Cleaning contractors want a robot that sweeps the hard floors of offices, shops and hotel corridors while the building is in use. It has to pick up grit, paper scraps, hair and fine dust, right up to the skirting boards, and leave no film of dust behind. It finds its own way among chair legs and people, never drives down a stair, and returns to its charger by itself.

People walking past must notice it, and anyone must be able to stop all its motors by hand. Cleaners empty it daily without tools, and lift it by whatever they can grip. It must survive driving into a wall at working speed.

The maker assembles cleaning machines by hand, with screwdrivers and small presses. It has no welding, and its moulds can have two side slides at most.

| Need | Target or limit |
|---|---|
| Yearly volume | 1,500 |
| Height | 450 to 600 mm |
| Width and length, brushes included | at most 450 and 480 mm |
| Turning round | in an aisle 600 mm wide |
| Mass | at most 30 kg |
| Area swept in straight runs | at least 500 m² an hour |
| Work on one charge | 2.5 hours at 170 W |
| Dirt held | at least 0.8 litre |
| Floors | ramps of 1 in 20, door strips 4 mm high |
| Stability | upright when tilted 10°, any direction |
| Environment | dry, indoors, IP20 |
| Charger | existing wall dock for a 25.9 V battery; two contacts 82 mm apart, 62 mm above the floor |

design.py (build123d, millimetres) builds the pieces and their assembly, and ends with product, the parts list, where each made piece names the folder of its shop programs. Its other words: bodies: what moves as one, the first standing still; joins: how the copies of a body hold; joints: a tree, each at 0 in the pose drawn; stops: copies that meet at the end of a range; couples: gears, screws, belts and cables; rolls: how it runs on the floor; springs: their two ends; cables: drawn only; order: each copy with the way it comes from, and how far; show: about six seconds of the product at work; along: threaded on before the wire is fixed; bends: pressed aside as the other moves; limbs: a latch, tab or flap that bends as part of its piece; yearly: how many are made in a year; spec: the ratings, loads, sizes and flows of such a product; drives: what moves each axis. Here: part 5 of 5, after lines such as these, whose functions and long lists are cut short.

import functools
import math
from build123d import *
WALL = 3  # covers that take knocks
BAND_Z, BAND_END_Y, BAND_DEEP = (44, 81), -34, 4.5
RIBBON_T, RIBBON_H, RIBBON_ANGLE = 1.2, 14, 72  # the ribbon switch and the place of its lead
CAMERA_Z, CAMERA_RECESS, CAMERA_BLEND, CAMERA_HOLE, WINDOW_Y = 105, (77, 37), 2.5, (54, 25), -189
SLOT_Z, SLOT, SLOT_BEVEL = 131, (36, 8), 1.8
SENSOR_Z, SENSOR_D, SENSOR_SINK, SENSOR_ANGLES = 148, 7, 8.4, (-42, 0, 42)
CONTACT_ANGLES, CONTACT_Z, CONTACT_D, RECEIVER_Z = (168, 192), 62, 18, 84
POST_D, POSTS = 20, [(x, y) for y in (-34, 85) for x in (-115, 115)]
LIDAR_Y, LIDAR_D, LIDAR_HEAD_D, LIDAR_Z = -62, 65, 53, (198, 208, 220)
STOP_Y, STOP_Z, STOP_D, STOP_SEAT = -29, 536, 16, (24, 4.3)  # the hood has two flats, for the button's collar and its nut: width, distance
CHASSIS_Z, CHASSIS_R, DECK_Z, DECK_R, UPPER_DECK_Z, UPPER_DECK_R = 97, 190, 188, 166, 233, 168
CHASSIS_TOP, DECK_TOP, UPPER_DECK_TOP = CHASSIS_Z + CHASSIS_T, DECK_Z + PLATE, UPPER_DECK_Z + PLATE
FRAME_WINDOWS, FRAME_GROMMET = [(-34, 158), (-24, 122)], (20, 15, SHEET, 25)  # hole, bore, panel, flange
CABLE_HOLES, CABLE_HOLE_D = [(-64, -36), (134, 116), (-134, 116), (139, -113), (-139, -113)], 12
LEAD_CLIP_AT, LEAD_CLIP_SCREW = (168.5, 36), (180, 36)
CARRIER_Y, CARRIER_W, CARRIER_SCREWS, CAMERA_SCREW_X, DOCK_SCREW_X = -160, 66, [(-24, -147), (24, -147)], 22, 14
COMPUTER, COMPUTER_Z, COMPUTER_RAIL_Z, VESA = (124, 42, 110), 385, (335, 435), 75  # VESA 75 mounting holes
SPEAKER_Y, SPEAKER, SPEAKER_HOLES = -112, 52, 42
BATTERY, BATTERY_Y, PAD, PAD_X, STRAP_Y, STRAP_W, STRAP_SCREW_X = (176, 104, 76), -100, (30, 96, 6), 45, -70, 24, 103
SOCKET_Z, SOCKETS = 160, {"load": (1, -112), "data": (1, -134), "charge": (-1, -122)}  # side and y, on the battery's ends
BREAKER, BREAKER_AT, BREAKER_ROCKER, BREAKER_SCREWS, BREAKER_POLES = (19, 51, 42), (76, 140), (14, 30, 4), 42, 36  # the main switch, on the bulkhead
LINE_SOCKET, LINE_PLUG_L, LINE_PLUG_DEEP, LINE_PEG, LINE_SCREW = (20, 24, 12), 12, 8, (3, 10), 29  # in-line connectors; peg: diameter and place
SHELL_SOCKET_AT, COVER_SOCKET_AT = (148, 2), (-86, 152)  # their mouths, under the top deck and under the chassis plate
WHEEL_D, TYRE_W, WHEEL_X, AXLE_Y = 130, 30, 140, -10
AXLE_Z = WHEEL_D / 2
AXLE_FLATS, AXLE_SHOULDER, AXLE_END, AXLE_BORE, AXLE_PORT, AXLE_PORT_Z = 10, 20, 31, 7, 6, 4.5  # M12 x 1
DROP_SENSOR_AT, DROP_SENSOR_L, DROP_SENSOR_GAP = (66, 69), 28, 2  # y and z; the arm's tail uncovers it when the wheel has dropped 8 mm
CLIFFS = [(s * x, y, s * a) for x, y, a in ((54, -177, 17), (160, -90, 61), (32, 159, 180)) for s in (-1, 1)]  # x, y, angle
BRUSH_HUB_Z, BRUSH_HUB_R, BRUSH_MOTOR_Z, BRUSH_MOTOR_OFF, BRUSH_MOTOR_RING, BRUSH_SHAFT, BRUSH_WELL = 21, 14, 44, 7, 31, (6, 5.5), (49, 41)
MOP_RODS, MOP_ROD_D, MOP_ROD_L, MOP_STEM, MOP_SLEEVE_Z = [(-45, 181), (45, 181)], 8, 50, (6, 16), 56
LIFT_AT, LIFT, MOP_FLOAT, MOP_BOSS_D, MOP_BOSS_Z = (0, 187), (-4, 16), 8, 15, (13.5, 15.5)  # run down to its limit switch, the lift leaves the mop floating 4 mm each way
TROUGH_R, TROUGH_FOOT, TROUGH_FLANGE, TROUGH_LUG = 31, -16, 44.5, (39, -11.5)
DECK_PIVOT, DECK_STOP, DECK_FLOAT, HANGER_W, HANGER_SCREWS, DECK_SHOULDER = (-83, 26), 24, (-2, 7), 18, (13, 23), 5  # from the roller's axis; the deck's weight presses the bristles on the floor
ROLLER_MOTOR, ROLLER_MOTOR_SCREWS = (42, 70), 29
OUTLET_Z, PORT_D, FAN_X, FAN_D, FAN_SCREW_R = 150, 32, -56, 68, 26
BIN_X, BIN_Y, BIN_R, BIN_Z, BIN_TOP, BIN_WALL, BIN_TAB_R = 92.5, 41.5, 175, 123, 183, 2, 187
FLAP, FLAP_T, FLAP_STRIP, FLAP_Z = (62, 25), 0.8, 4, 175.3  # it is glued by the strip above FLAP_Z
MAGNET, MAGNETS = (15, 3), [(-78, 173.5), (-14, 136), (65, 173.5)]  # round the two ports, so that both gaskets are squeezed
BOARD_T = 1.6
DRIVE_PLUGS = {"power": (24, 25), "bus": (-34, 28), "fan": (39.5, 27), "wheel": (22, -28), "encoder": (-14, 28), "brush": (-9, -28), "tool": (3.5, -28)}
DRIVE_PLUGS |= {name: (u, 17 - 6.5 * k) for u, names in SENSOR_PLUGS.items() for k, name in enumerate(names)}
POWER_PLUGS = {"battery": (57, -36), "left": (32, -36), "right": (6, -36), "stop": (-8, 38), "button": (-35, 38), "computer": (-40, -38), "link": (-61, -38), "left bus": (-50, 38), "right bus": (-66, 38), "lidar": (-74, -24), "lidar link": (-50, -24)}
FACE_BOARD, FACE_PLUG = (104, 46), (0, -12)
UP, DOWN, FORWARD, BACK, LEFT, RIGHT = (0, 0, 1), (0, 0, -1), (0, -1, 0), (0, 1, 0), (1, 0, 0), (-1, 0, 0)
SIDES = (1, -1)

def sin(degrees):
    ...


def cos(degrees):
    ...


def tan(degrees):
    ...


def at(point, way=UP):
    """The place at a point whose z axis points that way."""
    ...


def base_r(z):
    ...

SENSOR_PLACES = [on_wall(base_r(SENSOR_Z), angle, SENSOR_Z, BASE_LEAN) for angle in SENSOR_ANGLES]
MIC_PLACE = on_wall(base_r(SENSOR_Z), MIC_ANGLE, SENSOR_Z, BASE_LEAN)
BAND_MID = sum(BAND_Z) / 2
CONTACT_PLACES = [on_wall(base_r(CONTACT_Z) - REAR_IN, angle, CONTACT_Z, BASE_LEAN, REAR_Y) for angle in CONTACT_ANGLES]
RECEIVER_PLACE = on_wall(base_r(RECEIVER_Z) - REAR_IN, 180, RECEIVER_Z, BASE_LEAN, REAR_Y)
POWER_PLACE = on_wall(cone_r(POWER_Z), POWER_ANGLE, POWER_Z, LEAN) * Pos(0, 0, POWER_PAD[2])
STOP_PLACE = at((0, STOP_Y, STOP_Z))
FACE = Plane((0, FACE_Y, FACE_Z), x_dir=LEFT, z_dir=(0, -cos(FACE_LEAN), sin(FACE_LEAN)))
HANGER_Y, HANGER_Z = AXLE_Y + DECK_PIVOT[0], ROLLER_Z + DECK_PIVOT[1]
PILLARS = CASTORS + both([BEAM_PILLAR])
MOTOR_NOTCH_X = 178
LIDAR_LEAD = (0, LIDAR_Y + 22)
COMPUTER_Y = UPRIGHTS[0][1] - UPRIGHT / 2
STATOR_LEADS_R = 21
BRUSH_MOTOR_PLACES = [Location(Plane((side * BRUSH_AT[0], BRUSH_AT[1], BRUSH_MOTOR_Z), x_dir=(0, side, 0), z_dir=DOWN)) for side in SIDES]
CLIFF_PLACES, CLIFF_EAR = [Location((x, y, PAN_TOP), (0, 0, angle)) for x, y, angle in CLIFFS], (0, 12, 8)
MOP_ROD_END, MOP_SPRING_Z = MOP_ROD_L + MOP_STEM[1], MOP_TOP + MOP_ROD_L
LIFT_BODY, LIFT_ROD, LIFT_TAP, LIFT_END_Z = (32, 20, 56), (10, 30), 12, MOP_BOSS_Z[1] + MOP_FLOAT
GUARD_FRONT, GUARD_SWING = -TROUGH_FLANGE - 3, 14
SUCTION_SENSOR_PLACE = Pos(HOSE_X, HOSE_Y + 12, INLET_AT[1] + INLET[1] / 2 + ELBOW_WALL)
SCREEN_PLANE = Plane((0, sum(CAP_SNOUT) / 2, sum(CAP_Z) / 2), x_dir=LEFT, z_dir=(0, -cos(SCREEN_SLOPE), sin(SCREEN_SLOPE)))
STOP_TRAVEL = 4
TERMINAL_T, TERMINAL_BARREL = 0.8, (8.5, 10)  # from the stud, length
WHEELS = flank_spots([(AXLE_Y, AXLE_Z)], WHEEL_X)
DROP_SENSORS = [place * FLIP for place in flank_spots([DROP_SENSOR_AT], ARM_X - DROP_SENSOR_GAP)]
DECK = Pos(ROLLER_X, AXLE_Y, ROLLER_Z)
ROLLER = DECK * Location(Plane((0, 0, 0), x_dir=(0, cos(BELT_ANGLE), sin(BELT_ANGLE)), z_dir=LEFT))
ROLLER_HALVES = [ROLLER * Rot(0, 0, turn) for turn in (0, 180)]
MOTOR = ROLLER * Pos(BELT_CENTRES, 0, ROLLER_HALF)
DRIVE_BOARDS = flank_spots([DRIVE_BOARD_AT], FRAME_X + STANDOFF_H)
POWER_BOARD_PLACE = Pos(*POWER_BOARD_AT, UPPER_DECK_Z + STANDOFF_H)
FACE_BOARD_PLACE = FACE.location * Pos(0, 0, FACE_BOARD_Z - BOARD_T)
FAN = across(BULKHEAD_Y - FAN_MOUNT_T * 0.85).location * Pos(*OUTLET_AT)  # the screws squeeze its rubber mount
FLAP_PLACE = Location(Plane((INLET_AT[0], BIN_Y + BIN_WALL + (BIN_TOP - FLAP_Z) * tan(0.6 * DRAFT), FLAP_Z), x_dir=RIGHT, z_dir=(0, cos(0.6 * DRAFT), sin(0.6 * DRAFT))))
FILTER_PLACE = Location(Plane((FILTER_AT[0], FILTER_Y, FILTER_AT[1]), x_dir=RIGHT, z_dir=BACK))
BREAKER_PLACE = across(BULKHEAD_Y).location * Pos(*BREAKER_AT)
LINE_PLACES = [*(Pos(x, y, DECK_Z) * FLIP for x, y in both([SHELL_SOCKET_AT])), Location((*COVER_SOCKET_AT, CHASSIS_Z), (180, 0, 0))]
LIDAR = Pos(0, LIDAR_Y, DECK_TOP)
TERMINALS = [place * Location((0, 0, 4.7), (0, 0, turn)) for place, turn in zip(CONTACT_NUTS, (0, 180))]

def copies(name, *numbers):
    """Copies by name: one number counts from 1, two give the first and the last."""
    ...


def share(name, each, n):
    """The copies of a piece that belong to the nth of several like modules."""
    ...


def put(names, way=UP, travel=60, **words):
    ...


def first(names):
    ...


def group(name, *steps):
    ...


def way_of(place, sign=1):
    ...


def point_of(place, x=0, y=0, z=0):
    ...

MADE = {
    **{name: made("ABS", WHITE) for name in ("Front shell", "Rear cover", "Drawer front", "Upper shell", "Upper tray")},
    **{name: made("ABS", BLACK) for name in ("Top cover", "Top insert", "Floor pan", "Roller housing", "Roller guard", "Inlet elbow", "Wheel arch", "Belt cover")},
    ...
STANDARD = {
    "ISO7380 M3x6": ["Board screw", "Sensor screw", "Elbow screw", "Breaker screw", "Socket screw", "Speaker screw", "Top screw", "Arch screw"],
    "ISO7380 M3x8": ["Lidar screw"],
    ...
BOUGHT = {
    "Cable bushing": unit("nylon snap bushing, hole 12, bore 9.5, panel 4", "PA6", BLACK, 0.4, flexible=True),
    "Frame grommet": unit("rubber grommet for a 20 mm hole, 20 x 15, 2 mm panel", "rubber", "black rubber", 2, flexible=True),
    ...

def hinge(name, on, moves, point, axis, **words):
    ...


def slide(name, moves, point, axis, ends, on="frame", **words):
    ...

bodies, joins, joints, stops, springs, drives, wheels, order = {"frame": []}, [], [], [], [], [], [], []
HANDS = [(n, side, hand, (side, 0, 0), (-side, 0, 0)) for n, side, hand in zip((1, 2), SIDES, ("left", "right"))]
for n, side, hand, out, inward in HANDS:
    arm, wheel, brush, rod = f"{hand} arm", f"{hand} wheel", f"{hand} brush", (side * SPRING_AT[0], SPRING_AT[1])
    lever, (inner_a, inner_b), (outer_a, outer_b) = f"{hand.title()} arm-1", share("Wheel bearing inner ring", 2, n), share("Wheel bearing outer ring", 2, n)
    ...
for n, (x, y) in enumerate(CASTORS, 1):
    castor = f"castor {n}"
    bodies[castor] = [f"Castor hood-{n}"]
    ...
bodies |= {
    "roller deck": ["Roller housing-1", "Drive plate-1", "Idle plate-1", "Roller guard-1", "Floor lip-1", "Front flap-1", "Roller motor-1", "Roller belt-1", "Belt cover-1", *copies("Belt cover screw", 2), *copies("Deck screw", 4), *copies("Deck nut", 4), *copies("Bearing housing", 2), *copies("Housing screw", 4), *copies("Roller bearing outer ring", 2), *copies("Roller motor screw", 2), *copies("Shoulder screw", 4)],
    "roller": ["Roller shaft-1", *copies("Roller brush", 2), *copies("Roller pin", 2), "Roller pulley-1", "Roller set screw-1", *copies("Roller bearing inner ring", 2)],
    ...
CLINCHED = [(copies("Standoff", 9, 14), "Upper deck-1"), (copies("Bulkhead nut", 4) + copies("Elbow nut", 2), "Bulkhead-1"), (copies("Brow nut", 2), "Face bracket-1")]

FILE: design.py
joins += [
    *([name, "Chassis plate-1", "snap"] for name in copies("Cable bushing", len(CABLE_HOLES))),
    *([name, sheet, "press"] for names, sheet in CLINCHED for name in names),  # clinched
    *([name, "Front shell-1", "glue"] for name in (*copies("Range sensor", 3), "Microphone-1", "Ribbon switch-1", "Bumper band-1", "Camera window-1", "Slot window-1")),
    *([name, "Face frame-1", "glue"] for name in ("Face panel-1", *copies("Eye lens", 2))),
    *([name, "Chassis plate-1", "glue"] for name in copies("Battery pad", 2)),
    *([plug, socket_, "snap"] for plug, socket_ in zip(copies("Line plug", 3), copies("Line socket", 3))),
    ["Roller guard-1", "Roller housing-1", "snap"], ["Beam cushion-1", "Bumper beam-1", "glue"], ["Screen mesh-1", "Filter cap-1", "glue"],
    ["Roller brush-2", "Roller brush-1", "snap"], ["Strap pad-1", "Battery strap-1", "glue"], ["Rear dock receiver-1", "Rear cover-1", "glue"],
    *([name, "Bulkhead-1", "glue"] for name in ("Port gasket-1", "Inlet gasket-1")),
    *([name, "Roller guard-1", "glue"] for name in ("Floor lip-1", "Front flap-1")),
    *([name, "Inlet elbow-1", "glue"] for name in ("Suction hose-1", "Suction sensor-1")),
    *([name, "Bin-1", "glue"] for name in (*copies("Bin magnet", len(MAGNETS)), "Inlet flap-1")),
    ["Lid seal-1", "Bin-1", "press"],  # the lid is plugged in by hand, held by its foam ring and drawn shut by the suction
    ["Lid seal-1", "Bin lid-1", "glue"], ["Filter seal-1", "Filter-1", "glue"],
    ["Mop pad-1", "Mop carrier-1", "glue"], ["Mop loop-1", "Mop carrier-1", "glue"],  # with an adhesive that bears washing
]
joints += [
    hinge("deck float", "frame", "roller deck", (0, HANGER_Y, HANGER_Z), LEFT, range=list(DECK_FLOAT)),
    hinge("roller", "roller deck", "roller", point_of(ROLLER), LEFT),  # its bristles sweep backward, on to the floor lip
    hinge("roller motor", "roller deck", "roller motor", point_of(MOTOR), LEFT),
    hinge("fan", "frame", "fan", point_of(FAN), FORWARD),
    hinge("lidar", "frame", "lidar", point_of(LIDAR), UP),
    slide("mop lift", "lift", (*LIFT_AT, LIFT_END_Z), UP, LIFT),
    slide("mop float", "mop", (*LIFT_AT, MOP_BOSS_Z[0]), UP, (0, MOP_FLOAT), on="lift"),
    slide("drawer", "drawer", (0, BIN_Y, BIN_Z), BACK, (0, 180), comes_out=True, holds_by=["Bin magnet-1", "Bulkhead-1"]),
    slide("stop button", "stop button", point_of(STOP_PLACE), way_of(STOP_PLACE, -1), (0, STOP_TRAVEL), holds_by=["Stop button head-1", "Stop button-1"]),
]
stops += [
    *({"joint": "deck float", "at": angle, "between": ["Shoulder screw-2", "Deck hanger-1"]} for angle in DECK_FLOAT),
    *({"joint": "mop lift", "at": end, "between": ["Lift rod-1", "Lift actuator-1"]} for end in LIFT),
    *({"joint": "mop float", "at": end, "between": ["Mop plate-1", name]} for end, name in ((0, "Lift screw-1"), (MOP_FLOAT, "Lift rod-1"))),
    *({"joint": "stop button", "at": end, "between": ["Stop button head-1", "Stop button-1"]} for end in (0, STOP_TRAVEL)),
    {"joint": "drawer", "at": 0, "between": ["Bin magnet-1", "Bulkhead-1"]},
]
springs += [{"copy": f"Mop spring-{n}", "from": ["frame", [x, y, CHASSIS_Z]], "to": ["mop", [x, y, MOP_SPRING_Z]]} for n, (x, y) in enumerate(MOP_RODS, 1)]
drives += [
    {"joint": "roller", "by": ["Roller motor-1", "Roller motor shaft-1"], "rated": 0.38, "peak": 0.5, "speed": 7200},  # through the 40 : 16 belt; the peak is at the driver's 3.5 A
    {"joint": "fan", "by": ["Suction fan-1", "Fan impeller-1"], "rated": 0.035, "peak": 0.05, "speed": 120000},
    {"joint": "lidar", "by": ["Lidar base-1", "Lidar head-1"], "rated": 0.002, "peak": 0.005, "speed": 3600},
    {"joint": "mop lift", "by": ["Lift actuator-1", "Lift rod-1"], "rated": 50, "peak": 80, "speed": 10},
]


def sideways(name, each, travel=15):
    """Like steps on the left and on the right, each from its own side."""
    return [put(share(name, each, n), out, travel) for n, _, _, out, _ in HANDS]


# Service: the drawer with its filter pulls out behind, and bares the main breaker. The mop's carrier pulls out behind by its loop; guard and roller brush unclip from below.
# The rear cover draws back on the loops of its leads and is unplugged; that opens the drive boards, the front shell's two plugs and its screws. With front shell, sensor
# carrier and battery stops off, the battery is unplugged at its ends and slides out forward, the strap slackened. Power board and computer lie under the head, which
# three screws hold; its leads are long enough to be plugged while it is lifted clear.
order += [
    group("elbow", first("Inlet elbow-1"), put("Suction hose-1", DOWN, 20), put("Suction sensor-1", UP, 8)),
    group(
        "bulkhead", first("Bulkhead-1"), *(put(share("Bulkhead nut", 2, n), inward, 8) for n, _, _, _, inward in HANDS), put(copies("Elbow nut", 2), BACK, 8), put("@elbow", FORWARD, 20), put(copies("Elbow screw", 2), FORWARD, 15),
        put("Main breaker-1", FORWARD, 40), put(copies("Breaker screw", 2), BACK, 12), put("Fan mount-1", FORWARD, 10), put(["Suction fan-1", "Fan impeller-1"], FORWARD, 20), put(copies("Fan screw", 3), BACK, 15),
        put(["Port gasket-1", "Inlet gasket-1"], BACK, 10),
    ),
    group("beam", first("Bumper beam-1"), put("Beam cushion-1", FORWARD, 45)),
    group("sensors", first("Sensor carrier-1"), put(["Depth camera-1", "Dock receiver-1"], FORWARD, 20), put(copies("Sensor screw", 4), BACK, 12)),
    group("roller", first("Roller shaft-1"), put(copies("Roller pin", 2), way_of(ROLLER * at((0, 0, 0), LEFT)), 20), *(put(f"Roller brush-{n}", way_of(place * at((0, 0, 0), LEFT)), 20) for n, place in enumerate(ROLLER_HALVES, 1))),
    group("guard", first("Roller guard-1"), put(["Floor lip-1", "Front flap-1"], DOWN, 15)),
    group(
        "roller deck", first("Roller housing-1"), put("Idle plate-1", RIGHT, 20), put("@roller", LEFT, 240), put("Drive plate-1", LEFT, 40), *sideways("Deck screw", 2),
        put("@left roller bearing", LEFT, 40), put("@right roller bearing", RIGHT, 20), *sideways("Housing screw", 2),
        {"put": ["@guard"], "turn": {"at": point_of(DECK, 0, -TROUGH_FLANGE, TROUGH_FOOT), "axis": list(RIGHT), "angle": GUARD_SWING}, "path": [[0, -3, 0], [0, 0, -30]]},
        put(["Roller motor-1", "Roller motor shaft-1"], RIGHT, 40), put(copies("Roller motor screw", 2), LEFT, 15),
        put("Roller pulley-1", LEFT, 30), put("Roller set screw-1", way_of(ROLLER * at((0, 0, 0), LEFT)), 12), put("Motor pulley-1", LEFT, 30), put("Motor set screw-1", way_of(ROLLER * at((0, 0, 0), LEFT)), 6),
        {"put": ["Roller belt-1"], "in_place": "wound"},  # it is rolled over the flanges, and tightened in the slots of the motor
        put("Belt cover-1", LEFT, 30), put(copies("Belt cover screw", 2), LEFT, 12),
    ),
    group(
        "floor pan", first("Floor pan-1"), put(copies("Cliff sensor", len(CLIFFS)), UP, 20), put(copies("Cliff sensor screw", len(CLIFFS)), UP, 15),
        *(put([f"Brush motor-{n}", f"Brush shaft-{n}"], UP, 30) for n in (1, 2)), put(copies("Brush motor screw", 8), DOWN, 20), put("@left brush", DOWN, 25), put("@right brush", DOWN, 25), put(copies("Brush hub screw", 2), DOWN, 12),
    ),
    group("mop", first("Mop plate-1"), put(copies("Mop rod", 2), UP, 20), put(copies("Mop screw", 2), DOWN, 15), put(copies("Mop magnet", 2), DOWN, 10), put(copies("Mop spring", 2), UP, 20)),
    group("mop pad", first("Mop carrier-1"), put("Mop pad-1", DOWN, 10), put("Mop loop-1", BACK, 20)),
    group("strap", first("Battery strap-1"), put("Strap pad-1", DOWN, 85)),
    group("top deck", first("Top deck-1"), put(["Lidar base-1", "Lidar head-1"], UP, 20), put(copies("Lidar screw", 3), DOWN, 12), put(copies("Line socket", 2), DOWN, 10), put(copies("Socket screw", 2), DOWN, 12)),
    group(
        "front shell", first("Front shell-1"), put("Camera window-1", BACK, 20), put("Slot window-1", FORWARD, 10),
        *(put(name, way_of(place, -1), 15) for name, place in zip((*copies("Range sensor", 3), "Microphone-1"), (*SENSOR_PLACES, MIC_PLACE))),
        put("Ribbon switch-1", FORWARD, 170), put("Bumper band-1", FORWARD, 170),
    ),
    group("rear cover", first("Rear cover-1"), put("Rear dock receiver-1", way_of(RECEIVER_PLACE, -1), 15), *(step for n, place in enumerate(CONTACT_PLACES, 1) for step in (put(f"Charging contact-{n}", way_of(place), 20), *(put(f"{name}-{n}", way_of(place, -1), 15) for name in ("Contact nut", "Ring terminal", "Terminal nut"))))),
    group("computer", first("Computer carrier-1"), put("Computer-1", FORWARD, 20), put(copies("Computer screw", 4), BACK, 12)),
    group(
        "upper frame", first("Upper deck-1"), put(copies("Standoff", 9, 14), DOWN, 15), put(copies("Upright", 2), UP, 20), put(copies("Upright screw", 2), DOWN, 15),
        put("Upper tray-1", DOWN, 30), put(copies("Tray screw", 6), UP, 15), put("Speaker-1", UP, 20), put(copies("Speaker screw", 4), UP, 12),
        put("Power board-1", UP, 20), put(copies("Board screw", 9, 14), UP, 12), put(["Slot nut-1", "Slot nut-3"], UP, 200), put(["Slot nut-2", "Slot nut-4"], UP, 100),
        put("@computer", FORWARD, 40), put(copies("Slot screw", 4), FORWARD, 15), put("Head plate-1", UP, 20), put(copies("Upright screw", 3, 4), UP, 15),
    ),
    group("face", first("Face frame-1"), put("Face panel-1", way_of(FACE.location), 10), put(copies("Eye lens", 2), way_of(FACE.location), 10), put("Face board-1", way_of(FACE.location, -1), 20), put(copies("Face board screw", 4), way_of(FACE.location, -1), 12)),
    group("face bracket", first("Face bracket-1"), put(copies("Brow nut", 2), UP, 8)),
    group(
        "hood", first("Hood-1"), put("@face", way_of(FACE.location), 30), put("@face bracket", way_of(FACE.location, -1), 150), put(copies("Face screw", 4), way_of(FACE.location, -1), 15),
        put(["Stop button-1", "Stop button head-1"], way_of(STOP_PLACE), 40), put("Stop button nut-1", way_of(STOP_PLACE, -1), 35),
    ),
    group(
        "head", first("Upper shell-1"),
        put("Power button-1", way_of(POWER_PLACE), 25), put("Power button nut-1", way_of(POWER_PLACE, -1), 20), put("@hood", UP, 170), put(copies("Brow screw", 2), DOWN, 12),
    ),
    group("filter cap", first("Filter cap-1"), put("Screen mesh-1", way_of(FILTER_PLACE * SCREEN_PLANE.location), 10)),
    group("filter", first("Filter-1"), put("Filter seal-1", FORWARD, 10), put("@filter cap", BACK, 15)),
    group("lid", first("Bin lid-1"), put("Lid seal-1", DOWN, 10)),
    group(
        "drawer", first("Bin-1"), put(copies("Bin magnet", len(MAGNETS)), FORWARD, 8), put("Inlet flap-1", BACK, 10), put("Drawer front-1", UP, 80), put(copies("Drawer screw", 4), DOWN, 15),
        put("@filter", UP, 65), {"put": ["@lid"], "path": [[0, 0, 5], [0, -40, 0], [0, 0, 25]]},
    ),

    first("Chassis plate-1"), put(copies("Cable bushing", len(CABLE_HOLES)), UP, 10),
    put("@left frame", UP, 20), put("@right frame", UP, 20), put(copies("Frame screw", 6), DOWN, 15), put("@bulkhead", UP, 115), *sideways("Bulkhead screw", 2),
    put("@sensors", FORWARD, 50), put(copies("Carrier screw", 2), DOWN, 15),
    put(copies("Castor pillar", len(PILLARS)), DOWN, 20), put(copies("Pillar screw", len(PILLARS)), UP, 20), put("@beam", DOWN, 20), put(copies("Pillar screw", len(PILLARS) + 1, len(PILLARS) + 2), DOWN, 20),
    *(put([f"Castor stem-{n}", f"Castor hood-{n}", *share("Castor wheel", 2, n)], DOWN, 25) for n in (1, 2, 3)),
    put(copies("Sensor bracket", 2), DOWN, 20), put(copies("Sensor bracket screw", 4), DOWN, 15),
    *(step for n, _, _, out, inward in HANDS for step in (put(f"Drop sensor-{n}", inward, 20), *(put(name, way, 22) for name, way in zip(share("Sensor nut", 2, n), (out, inward))))),
    put("Line socket-3", DOWN, 10), put("Socket screw-3", DOWN, 12),
    put(copies("Spring rod", 2), DOWN, 20), put(copies("Spring rod screw", 2), UP, 15), put(copies("Arm buffer", 2), DOWN, 25),
    put("@left hanger", DOWN, 20), put("@right hanger", DOWN, 20), put(copies("Hanger screw", 4), DOWN, 15),
    put("@roller deck", DOWN, 100), *sideways("Shoulder screw", 2), *(put(share("Deck nut", 2, n), inward, 10) for n, _, _, _, inward in HANDS),
    put(copies("Wheel spring", 2), DOWN, 70), put("@left arm", DOWN, 135), put("@right arm", DOWN, 135),
    put(copies("Pivot screw", 4), UP, 15), put(copies("Stop washer", 2), DOWN, 15), put(copies("Stop screw", 2), DOWN, 15),
    put(["Lift actuator-1", "Lift rod-1"], DOWN, 20), put(copies("Actuator screw", 2), UP, 15), put(copies("Spring seat screw", 2), DOWN, 10),
    put(copies("Lead clip", 2), UP, 15), put(copies("Lead clip screw", 2), UP, 15),
    put("@floor pan", DOWN, 110), put(copies("Pan screw", 6), DOWN, 75), put("@mop", DOWN, 75), put("Lift screw-1", DOWN, 35), {"put": ["@mop pad"], "path": [[0, 0, -4], [0, 160, 0]]},
    put(copies("Battery pad", 2), UP, 20), put("Battery-1", UP, 90), put("@strap", UP, 90), put(copies("Strap screw", 2), UP, 15), put(copies("Battery stop", 2), UP, 30), put(copies("Battery stop screw", 4), UP, 15),
    put("@top deck", UP, 20), put(copies("Post", 4), UP, 20), *({"put": [f"Post nut-{n}"], "path": [[0, 0, -12], [x, 0, 0]]} for n, (x, _) in enumerate(POSTS, 1)),
    *sideways("Drive board", 1), *sideways("Board screw", 4, 30),
    *({"put": [f"Wheel arch-{n}"], "path": [[0, 0, 31], [side * 80, 0, 0]]} for n, side, _, _, _ in HANDS), put(copies("Arch screw", 4), UP, 12), put(copies("Shell bracket", 2), UP, 20), put(copies("Bracket screw", 4), UP, 15),
    put("@front shell", FORWARD, 180), put(copies("Shell screw", 4), BACK, 20), *({"put": [f"Line plug-{n}"], "path": [[0, -10, 0], [side * 80, 0, 0]]} for n, side, _, _, _ in HANDS),
    put("Line plug-3", BACK, 14), put("@rear cover", BACK, 240), put(copies("Cover screw", 4), UP, 25),
    put("Top cover-1", UP, 65), put(copies("Top screw", 4), UP, 12),
    put("@upper frame", UP, 30), put(copies("Post nut", 5, 8), UP, 15), put("@head", UP, 290), put("Top insert-1", UP, 25), put(copies("Insert screw", 3), UP, 25),
    put("@drawer", BACK, 250),
]


def cable(d, *corners, starts_on="frame", runs=1, finish="black rubber"):
    """A lead in straight runs between corners, bent to a little over three diameters; its first runs are fast to the body that it starts on."""
    points = [Vector(*p) for p in corners]
    ways = [(b - a).normalized() for a, b in zip(points, points[1:])]
    stations = [(points[0], ways[0])]
    for point, before, after in zip(points[1:], ways, ways[1:]):
        lead = 3.1 * d * tan(before.get_angle(after) / 2)
        stations += [(point - before * lead, before), (point + after * lead, after)]
    stations.append((points[-1], ways[-1]))
    return {"d": d, "finish": finish, "through": [[starts_on if k < 2 * runs else "frame", [round(v, 1) for v in point], [round(v, 3) for v in way]] for k, (point, way) in enumerate(stations)]}


PLUG_H = BOARD_T + 5  # a lead ends this far above the underside of its board

def drive_plug(side, name, lane, z=None, shift=(0, 0)):
    """The last corners of a lead to a drive board: along a lane that far out, at height z, and into the plug."""
    x, y, plug_z = point_of(DRIVE_BOARDS[SIDES.index(side)] * Pos(shift), *DRIVE_PLUGS[name], PLUG_H)
    return [*([(side * lane, y, z)] if z else []), (side * lane, y, plug_z), (x, y, plug_z)]


def power_plug(name, z, shift=(0, 0)):
    x, y, plug_z = point_of(POWER_BOARD_PLACE * Pos(shift), *POWER_PLUGS[name], PLUG_H)
    return [(x, y, z), (x, y, plug_z)]


def socket_of(name, out, shift=0):
    """The first corners of a lead from the battery, which runs out to that x."""
    side, y = SOCKETS[name]
    return [(side * x, y + shift, SOCKET_Z) for x in (BATTERY[0] / 2 + 1, out)]


def service_loop(xs, y, heights):
    """Spare length, laid to and fro between two heights."""
    return [(x, y, heights[k % 2]) for k, pair in enumerate(zip(xs, xs[1:])) for x in pair]


def computer_port(x, z):
    return [(x, COMPUTER_Y - 18, z), (x, COMPUTER_Y - 18, COMPUTER_Z - COMPUTER[2] / 2)]


def up_post(side, y, low, high, x=0):
    return [(side * (POSTS[1][0] + x), y, z) for z in (low, high)]


def behind(place, *depths):
    return [point_of(place, 0, 0, -deep) for deep in depths]


def plug_end(n, x, out):
    """The last corners of a lead to an in-line plug, which it nears from that far."""
    return [point_of(LINE_PLACES[n - 1], x, -LINE_PLUG_L - y, LINE_SOCKET[2] / 2) for y in (out, -1)]


def socket_end(n, x, out):
    """The first corners of a lead from an in-line socket."""
    return [point_of(LINE_PLACES[n - 1], x, LINE_SOCKET[1] + y, LINE_SOCKET[2] / 2) for y in (-1, out)]


def breaker_pole(side, y):
    """The first corners of a lead from the main breaker, which runs forward to that y."""
    x, start, z = point_of(BREAKER_PLACE, 0, side * BREAKER_POLES / 2, BREAKER[2] + 3)
    return [(x, start, z), (x, y, z)]


FRONT_POST_Y, REAR_POST_Y = POSTS[0][1], POSTS[-1][1]
WINDOW_Z, LOW_WINDOW = FRAME_WINDOWS[0][1], FRAME_WINDOWS[1]
POLES = ((1, "red rubber"), (-1, "black rubber"))
DECK_HOLE, REAR_HOLES, FRONT_HOLES, LOOP_Y = CABLE_HOLES[0], CABLE_HOLES[1:3], CABLE_HOLES[3:], 169

# Rails and leads:
#   battery rail 25.9 V, 25 A peak: two cores of 4 mm2, the red one through the 30 A main breaker, up the left front post to the 25 A fuse on the power board
#   charging, 5 A: from the rear contacts by 1.5 mm2 through the rear cover's plug, to the battery's protection board and diode
#   motor rail 25.9 V: two relays in series on the power board, each with its coil through one contact of the stop button. The computer closes the first, waits for the rail to charge
#     through a resistor, and closes the second; it reads the voltage behind each, so that a welded contact bars the next start, and after a stop it waits for the operator's order
#   to each drive board, 12 A peak: a 15 A fuse, and two cores of 2.5 mm2 down a rear post
#   12 V, 3 A: converter on the power board, enabled by the power button, to the computer, which feeds the face board
#   5 V: from the computer's USB to camera and microphone, and by way of the power board to the lidar, through a relay there with its coil on the motor rail;
#     from each drive board's converter to its encoder and sensors
#   wheel motors, 2.5 A and 6 A peak: a three-phase bridge on their drive board, three cores of 0.5 mm2, sleeved with the lead of the encoder and Hall sensors where they pass the hollow axle
#   side brush motors, 1 A: first H bridge of their drive board; roller motor, 2.6 A and 3.5 A peak, by 0.5 mm2: second H bridge on the right; mop actuator, 0.5 A: that on the left,
#     with its potentiometer on the plug "lift". Each bridge reports its current, which shows a jam
#   fan, 4.2 A: a 7 A fuse and the speed signal on the right drive board, by 0.75 mm2; the suction sensor, on that board's plug "lift", shows a full bin, a choked filter or a blocked throat
#   cliff, drop and range sensors, dock receivers, ribbon switch: each has its own lead of two or three cores, plug and input on a drive board. The ribbon's input reads
#     1.6 V through its end resistor, 0.3 V when it is touched and 3.3 V when its lead is broken or unplugged; both of these stop the wheels
#   covers: all leads of the front shell pass two in-line plugs under the top deck, and those of the rear cover a third, with 360 mm of lead or more between plug and cover
#   brakes: a relay on each drive board shorts its wheel's windings when the motor rail is cut or the controller lets it drop
#   CAN: computer, power board, rear posts, drive boards
# Leads that pass a post or an axle are made up with crimped contacts, which click into their housings after they are threaded.
cables = [
    cable(3, *socket_of("data", 104), (POSTS[1][0], -118, SOCKET_Z - 8), *up_post(1, FRONT_POST_Y + 3.4, SOCKET_Z - 8, 306), *computer_port(50, 306)),
    cable(3.5, point_of(LIDAR, 0, LIDAR_LEAD[1] - LIDAR_Y), (*LIDAR_LEAD, 174), (-50, -40, 174), (-80, FRONT_POST_Y - 3, WINDOW_Z + 3), *up_post(-1, FRONT_POST_Y - 3, WINDOW_Z + 3, 300), *power_plug("lidar", 300)),
    cable(3.5, *power_plug("lidar link", 302)[::-1], *computer_port(-50, 302)),
    cable(3.5, (-30, CARRIER_Y - 10, CAMERA_Z + 6), (-50, CARRIER_Y - 10, CAMERA_Z + 6), (-98, -153, 130), (-117.5, -90, 150), *up_post(-1, FRONT_POST_Y + 1, 150, 292, 2.5), *computer_port(-40, 292)),
    cable(2.6, *behind(MIC_PLACE, 6, 16), (-150, -80, 182), *plug_end(2, 5, 25)),
    cable(2.6, *socket_end(2, 5, 12), (-153, 38, 150), (-146, 0, 150), *up_post(-1, FRONT_POST_Y + 1.5, 146, 286, -2.5), *computer_port(-32, 286)),
    cable(4, *power_plug("computer", 285)[::-1], *computer_port(-12, 285), finish="red rubber"),
    cable(4.5, *power_plug("link", 295)[::-1], *computer_port(-22, 295)),
    cable(4, *behind(STOP_PLACE, 32, 55), (0, 80, STOP_Z - 55), *service_loop((0, -35, -70), 80, (320, 440)), (-70, 80, 305), *power_plug("stop", 305), finish="yellow rubber"),
    cable(2.5, *behind(POWER_PLACE, 20, 38), *service_loop((80, 50, 20), 48, (330, 450)), (20, 48, 298), *power_plug("button", 298)),
    cable(3, *computer_port(0, 310)[::-1], (0, -62, 310), *service_loop((0, 35, 70), -62, (400, 315)), (70, -62, 430), *behind(FACE_BOARD_PLACE * Pos(*FACE_PLUG), 64, 5)),
    cable(2.5, *computer_port(12, 300)[::-1], (0, SPEAKER_Y, 300), (0, SPEAKER_Y, UPPER_DECK_TOP + 30)),
    cable(4, point_of(MOTOR, 0, -14, -ROLLER_MOTOR[1] - 2), (-45, -57.6, 80), *((DECK_HOLE[0] + 2, DECK_HOLE[1], z) for z in (80, LOW_WINDOW[1] + 3)), *((x, LOW_WINDOW[0] + 2, LOW_WINDOW[1] + 3) for x in (-84, -112)), (-112, LOW_WINDOW[0] + 2, 151), (-141, 5, 148), *drive_plug(-1, "tool", 141, 148), starts_on="roller deck"),
    cable(5, (FAN_X + 10, -27, OUTLET_Z + 4), (FAN_X + 10, -44, OUTLET_Z + 4), (-72, -42, WINDOW_Z - 3), (-88, FRONT_POST_Y + 1, WINDOW_Z - 3), (-104, FRONT_POST_Y + 3, WINDOW_Z - 2), (-140, 5, 168), *drive_plug(-1, "fan", 140)),
    cable(2.2, *(point_of(SUCTION_SENSOR_PLACE, 0, y, 3) for y in (-5, -46)), (-74, -30.5, 178), *((x, -30.5, WINDOW_Z + 3.5) for x in (-86, -104)), (-129, -8, 172), (-129, 20, 172), (-146, 100, 174), *drive_plug(-1, "lift", 146, 174)),
    cable(4.4, *socket_of("load", 106, 4), (106, -80, LOW_WINDOW[1]), (106, *LOW_WINDOW), *breaker_pole(-1, LOW_WINDOW[0])[::-1], finish="red rubber"),
    cable(2.2, point_of(RECEIVER_PLACE, 0, 0, -WALL - 4), (-12, 204, RECEIVER_Z), (-45, 197, RECEIVER_Z), (-70, 186, 76), *((x, LOOP_Y - 1, z) for x, z in ((-60, 55), (95, 55), (95, 41), (-72, 41))), (-81, 173, 66), *plug_end(3, 5, 9)),
    cable(2.2, *socket_end(3, -5, 10), (-110, 116, 84), *((REAR_HOLES[1][0] + 1.9, REAR_HOLES[1][1] + 1.7, z) for z in (84, 145)), *drive_plug(-1, "dock", 118)),
]
for d, z, off, name, lane in ((3, 84, -1.9, "tool", 132), (2.5, 80, 1.9, "lift", 140)):
    x, y = REAR_HOLES[0][0] + off, REAR_HOLES[0][1] + 1.7
    cables.append(cable(d, (LIFT_AT[0] + LIFT_BODY[0] / 2, LIFT_AT[1], z), (28, LIFT_AT[1], z), (38, 165, z), (108, 124, z), (x, y, z), (x, y, 138.5), *drive_plug(1, name, lane, 138.5 * (name == "tool"))))
for k, (pole, finish) in enumerate(POLES):
    x, y, rise = DECK_HOLE[0] - 2, DECK_HOLE[1] + 1.6 * pole, up_post(1, FRONT_POST_Y - 1.3, WINDOW_Z, 290 - 3 * pole, -2.3 * pole)
    window = [(u, LOW_WINDOW[0] - 1 + 1.6 * pole, LOW_WINDOW[1] - 3) for u in (-104.5 - 1.6 * pole, -84)]
    end, turn, low, high = [point_of(TERMINALS[k], TERMINAL_BARREL[0], 0, z) for z in (34, 4)], 110 - 2 * pole, 35 + 1.6 * pole, 62 - 1.6 * pole
    start = breaker_pole(1, FRONT_POST_Y - 1.3) if pole > 0 else socket_of("load", rise[0][0], -4)
    tail = plug_end(3, -2.5 + 2.5 * pole, 10)
    cables += [
        cable(4.4, *start, *rise, (105, 35, 290 - 3 * pole), *power_plug("battery", 290 - 3 * pole, (5 * pole, 0)), finish=finish),
        cable(3, *socket_of("charge", -window[0][0], -3 * pole), (window[0][0], -80, window[0][2]), *window, (x, y, window[0][2]), (x, y, 84 + 3 * pole), *socket_end(3, 2.5 - 2.5 * pole, 60)[::-1], finish=finish),
        cable(3, *tail[::-1], (*tail[0][:2], low), (-55, LOOP_Y, low), (turn, LOOP_Y - 2, low), (turn, LOOP_Y - 2, high), *end, finish=finish),
    ]
for n, side, hand, _, _ in HANDS:
    notch, clip, wheel, (front, rear) = side * (MOTOR_NOTCH_X + 4), side * LEAD_CLIP_AT[0], WHEELS[n - 1], (FRONT_HOLES[n - 1], REAR_HOLES[n - 1])
    for pole, finish in POLES:
        y, lane = REAR_POST_Y + 1.9 * pole, drive_plug(side, "power", 148, shift=(0, 1.6 + 2.85 * pole))
        cables.append(cable(3.6, *power_plug(hand, 284 + 2 * pole, (0, 1.6 + 2.85 * pole))[::-1], *up_post(side, y, lane[0][2], 284 + 2 * pole, 1.2)[::-1], (side * 148, y - 4 * side, lane[0][2]), *lane, finish=finish))
    for k in (-1, 0, 1):
        u, v, y = 1.65 * k, 2.2 - abs(k), AXLE_Y + 1.65 * k * side
        inside = [point_of(wheel, u, r, AXLE_PORT_Z - 1.2) for r in (STATOR_LEADS_R, v)]
        cables.append(cable(1.6, *inside, (notch, y, AXLE_Z + v), (notch, y, 107), (clip + 1.7 * k, 12, 107), (clip + 1.7 * k, 47, 107), *drive_plug(side, "wheel", 158 - 4 * side, shift=(3.96 * k, 0)), starts_on=f"{hand} arm", runs=2))
    inside = [point_of(wheel, 0, r, z) for r, z in ((-STATOR_LEADS_R, -4), (-15, 2.9), (-1.2, 2.9))]
    drop = [point_of(DROP_SENSORS[n - 1], 0, 0, DROP_SENSOR_L + z) for z in (-1, 10)]
    cables += [
        cable(2.5, *inside, (notch + 3 * side, AXLE_Y, AXLE_Z - 1.2), (notch + 3 * side, AXLE_Y, 103.9), (clip, 12, 103.9), (clip, 46, 103.9), (side * 166, 62, 106), *drive_plug(side, "encoder", 156), starts_on=f"{hand} arm", runs=3),
        cable(4, *power_plug(f"{hand} bus", 275)[::-1], *up_post(side, REAR_POST_Y, 158, 275, -2.8)[::-1], (side * 143, REAR_POST_Y, 158), *drive_plug(side, "bus", 143)),
        cable(3, point_of(BRUSH_MOTOR_PLACES[n - 1], 11 * side, -BRUSH_MOTOR_OFF, -58), (side * 110, -113, 144), (side * 137, -70, 144), *drive_plug(side, "brush", 137, 144)),
        cable(2.5, *drop, *((rear[0] + 1.9 * side, rear[1] - 1.7, z) for z in (DROP_SENSOR_AT[1], 127)), *drive_plug(side, "drop", 145 if side > 0 else 135)),
    ]
    tops = [point_of(place, 0, 0, CLIFF_EAR[2] + 2) for place in CLIFF_PLACES[2 - n::2]]
    rise = [[(front[0] + side * off, front[1], z) for z in (80, 130)] for off in (-1.5, 1.5)]
    starts = {"front cliff": [tops[0], (*tops[0][:2], 48), (side * 112, -149, 49), (side * 134, -132, 52), (*rise[0][0][:2], 60), rise[0][1]], "side cliff": [tops[1], (*tops[1][:2], 48), (*rise[1][0][:2], 48), rise[1][1]]}
    in_shell = {"side range": [*behind(SENSOR_PLACES[1 + side], 10, 20), (side * 141, -80, 182)]}
    if side > 0:
        starts["dock"] = [(19, CARRIER_Y - 10, SLOT_Z), (50, CARRIER_Y - 10, SLOT_Z), (98, -153, 136)]
        for pole, finish in POLES:
            rising = [(base_r(BAND_MID) - BAND_DEEP + 0.3, BAND_MID), (185, BAND_MID), (186, 80), (192.5, 93), (191, 112)]
            angle = RIBBON_ANGLE + 0.22 * pole
            cables.append(cable(1.3, *((r * sin(angle), -r * cos(angle), z) for r, z in rising), (150 + pole, -50, 182), *plug_end(n, -0.8 * pole, 15), finish=finish))
        cables.append(cable(2.2, *socket_end(n, 0, 1)[:1], *drive_plug(side, "bumper", SHELL_SOCKET_AT[0], DECK_Z - LINE_SOCKET[2] / 2)))
    else:
        in_shell["front range"] = [*behind(SENSOR_PLACES[1], 10, 24), (-60, -168, SENSOR_Z + 8), (-98, -153, SENSOR_Z + 8), (-145, -80, 182)]
    for k, (name, start) in enumerate(starts.items()):
        lane = 124 + 2.5 * k
        cables.append(cable(2.2, *start, (side * lane, -75, 152), (side * lane, 45 - 50 * side, 152), *drive_plug(side, name, lane)))
    for k, (name, start) in enumerate(in_shell.items()):
        x = side * 5 * (1 - k)
        cables += [cable(2.2, *start, *plug_end(n, x, 15)), cable(2.2, *socket_end(n, x, 1)[:1], *drive_plug(side, name, SHELL_SOCKET_AT[0] - side * x, DECK_Z - LINE_SOCKET[2] / 2))]
    cables.append(cable(2.2, tops[2], (*tops[2][:2], 76), (side * 108, 122, 76), *((rear[0] - 1.9 * side, rear[1] - 1.7, z) for z in (76, 148)), *drive_plug(side, "rear cliff", 143 if side > 0 else 136)))

product = {
    "name": "Commercial floor sweeping robot",
    "yearly": 1500,
    "pieces": {
        **{name: {"folder": name.lower().replace(" ", "_"), **words} for name, words in MADE.items()},
        **{name: {"bought": size} for size, names in STANDARD.items() for name in names},
        **BOUGHT,
    },
    "bodies": bodies,
    "joins": joins,
    "joints": joints,
    "stops": stops,
    "couples": [{"follows": "roller motor", "drive": "roller", "between": ["Motor pulley-1", "Roller pulley-1"], "belt": "Roller belt-1"}],
    "springs": springs,
    "limbs": [{"name": "inlet flap", "of": "Inlet flap-1", "box": [[-FLAP[0], -FLAP[1], -1], [FLAP[0], 0, 2]], "at": point_of(FLAP_PLACE), "axis": list(LEFT), "range": [0, 70]}],
    "bends": [["Suction hose-1", "Roller housing-1"], ["Arm buffer-1", "Left arm-1"], ["Arm buffer-2", "Right arm-1"]],
    "drives": drives,
    "rolls": {"along": list(FORWARD), "wheels": wheels},
    "cables": cables,
    "order": order,
    "show": [
        {"light": True, "move": {"lidar": 360, "mop lift": LIFT[1]}, "seconds": 0.8},
        {"move": {"lidar": 720, "mop lift": LIFT[0], "mop float": -LIFT[0], "left brush": 360, "right brush": 360, "roller": 720, "fan": 1440, "inlet flap": 60}, "seconds": 1},
        {"move": {"roll": 500, "lidar": 2520, "left brush": 2520, "right brush": 2520, "roller": 4320, "fan": 7200}, "seconds": 3.2, "steady": True},
        {"move": {"drawer": 110, "inlet flap": 0}, "seconds": 0.8},
        {"move": {"drawer": 0}, "seconds": 0.7},
    ],
    "spec": {"grams": 26000, "size": [None, None, STOP_Z + 27], "volts": 25.9, "watts": 170, "run_hours": 2.5, "ip": 20},
}
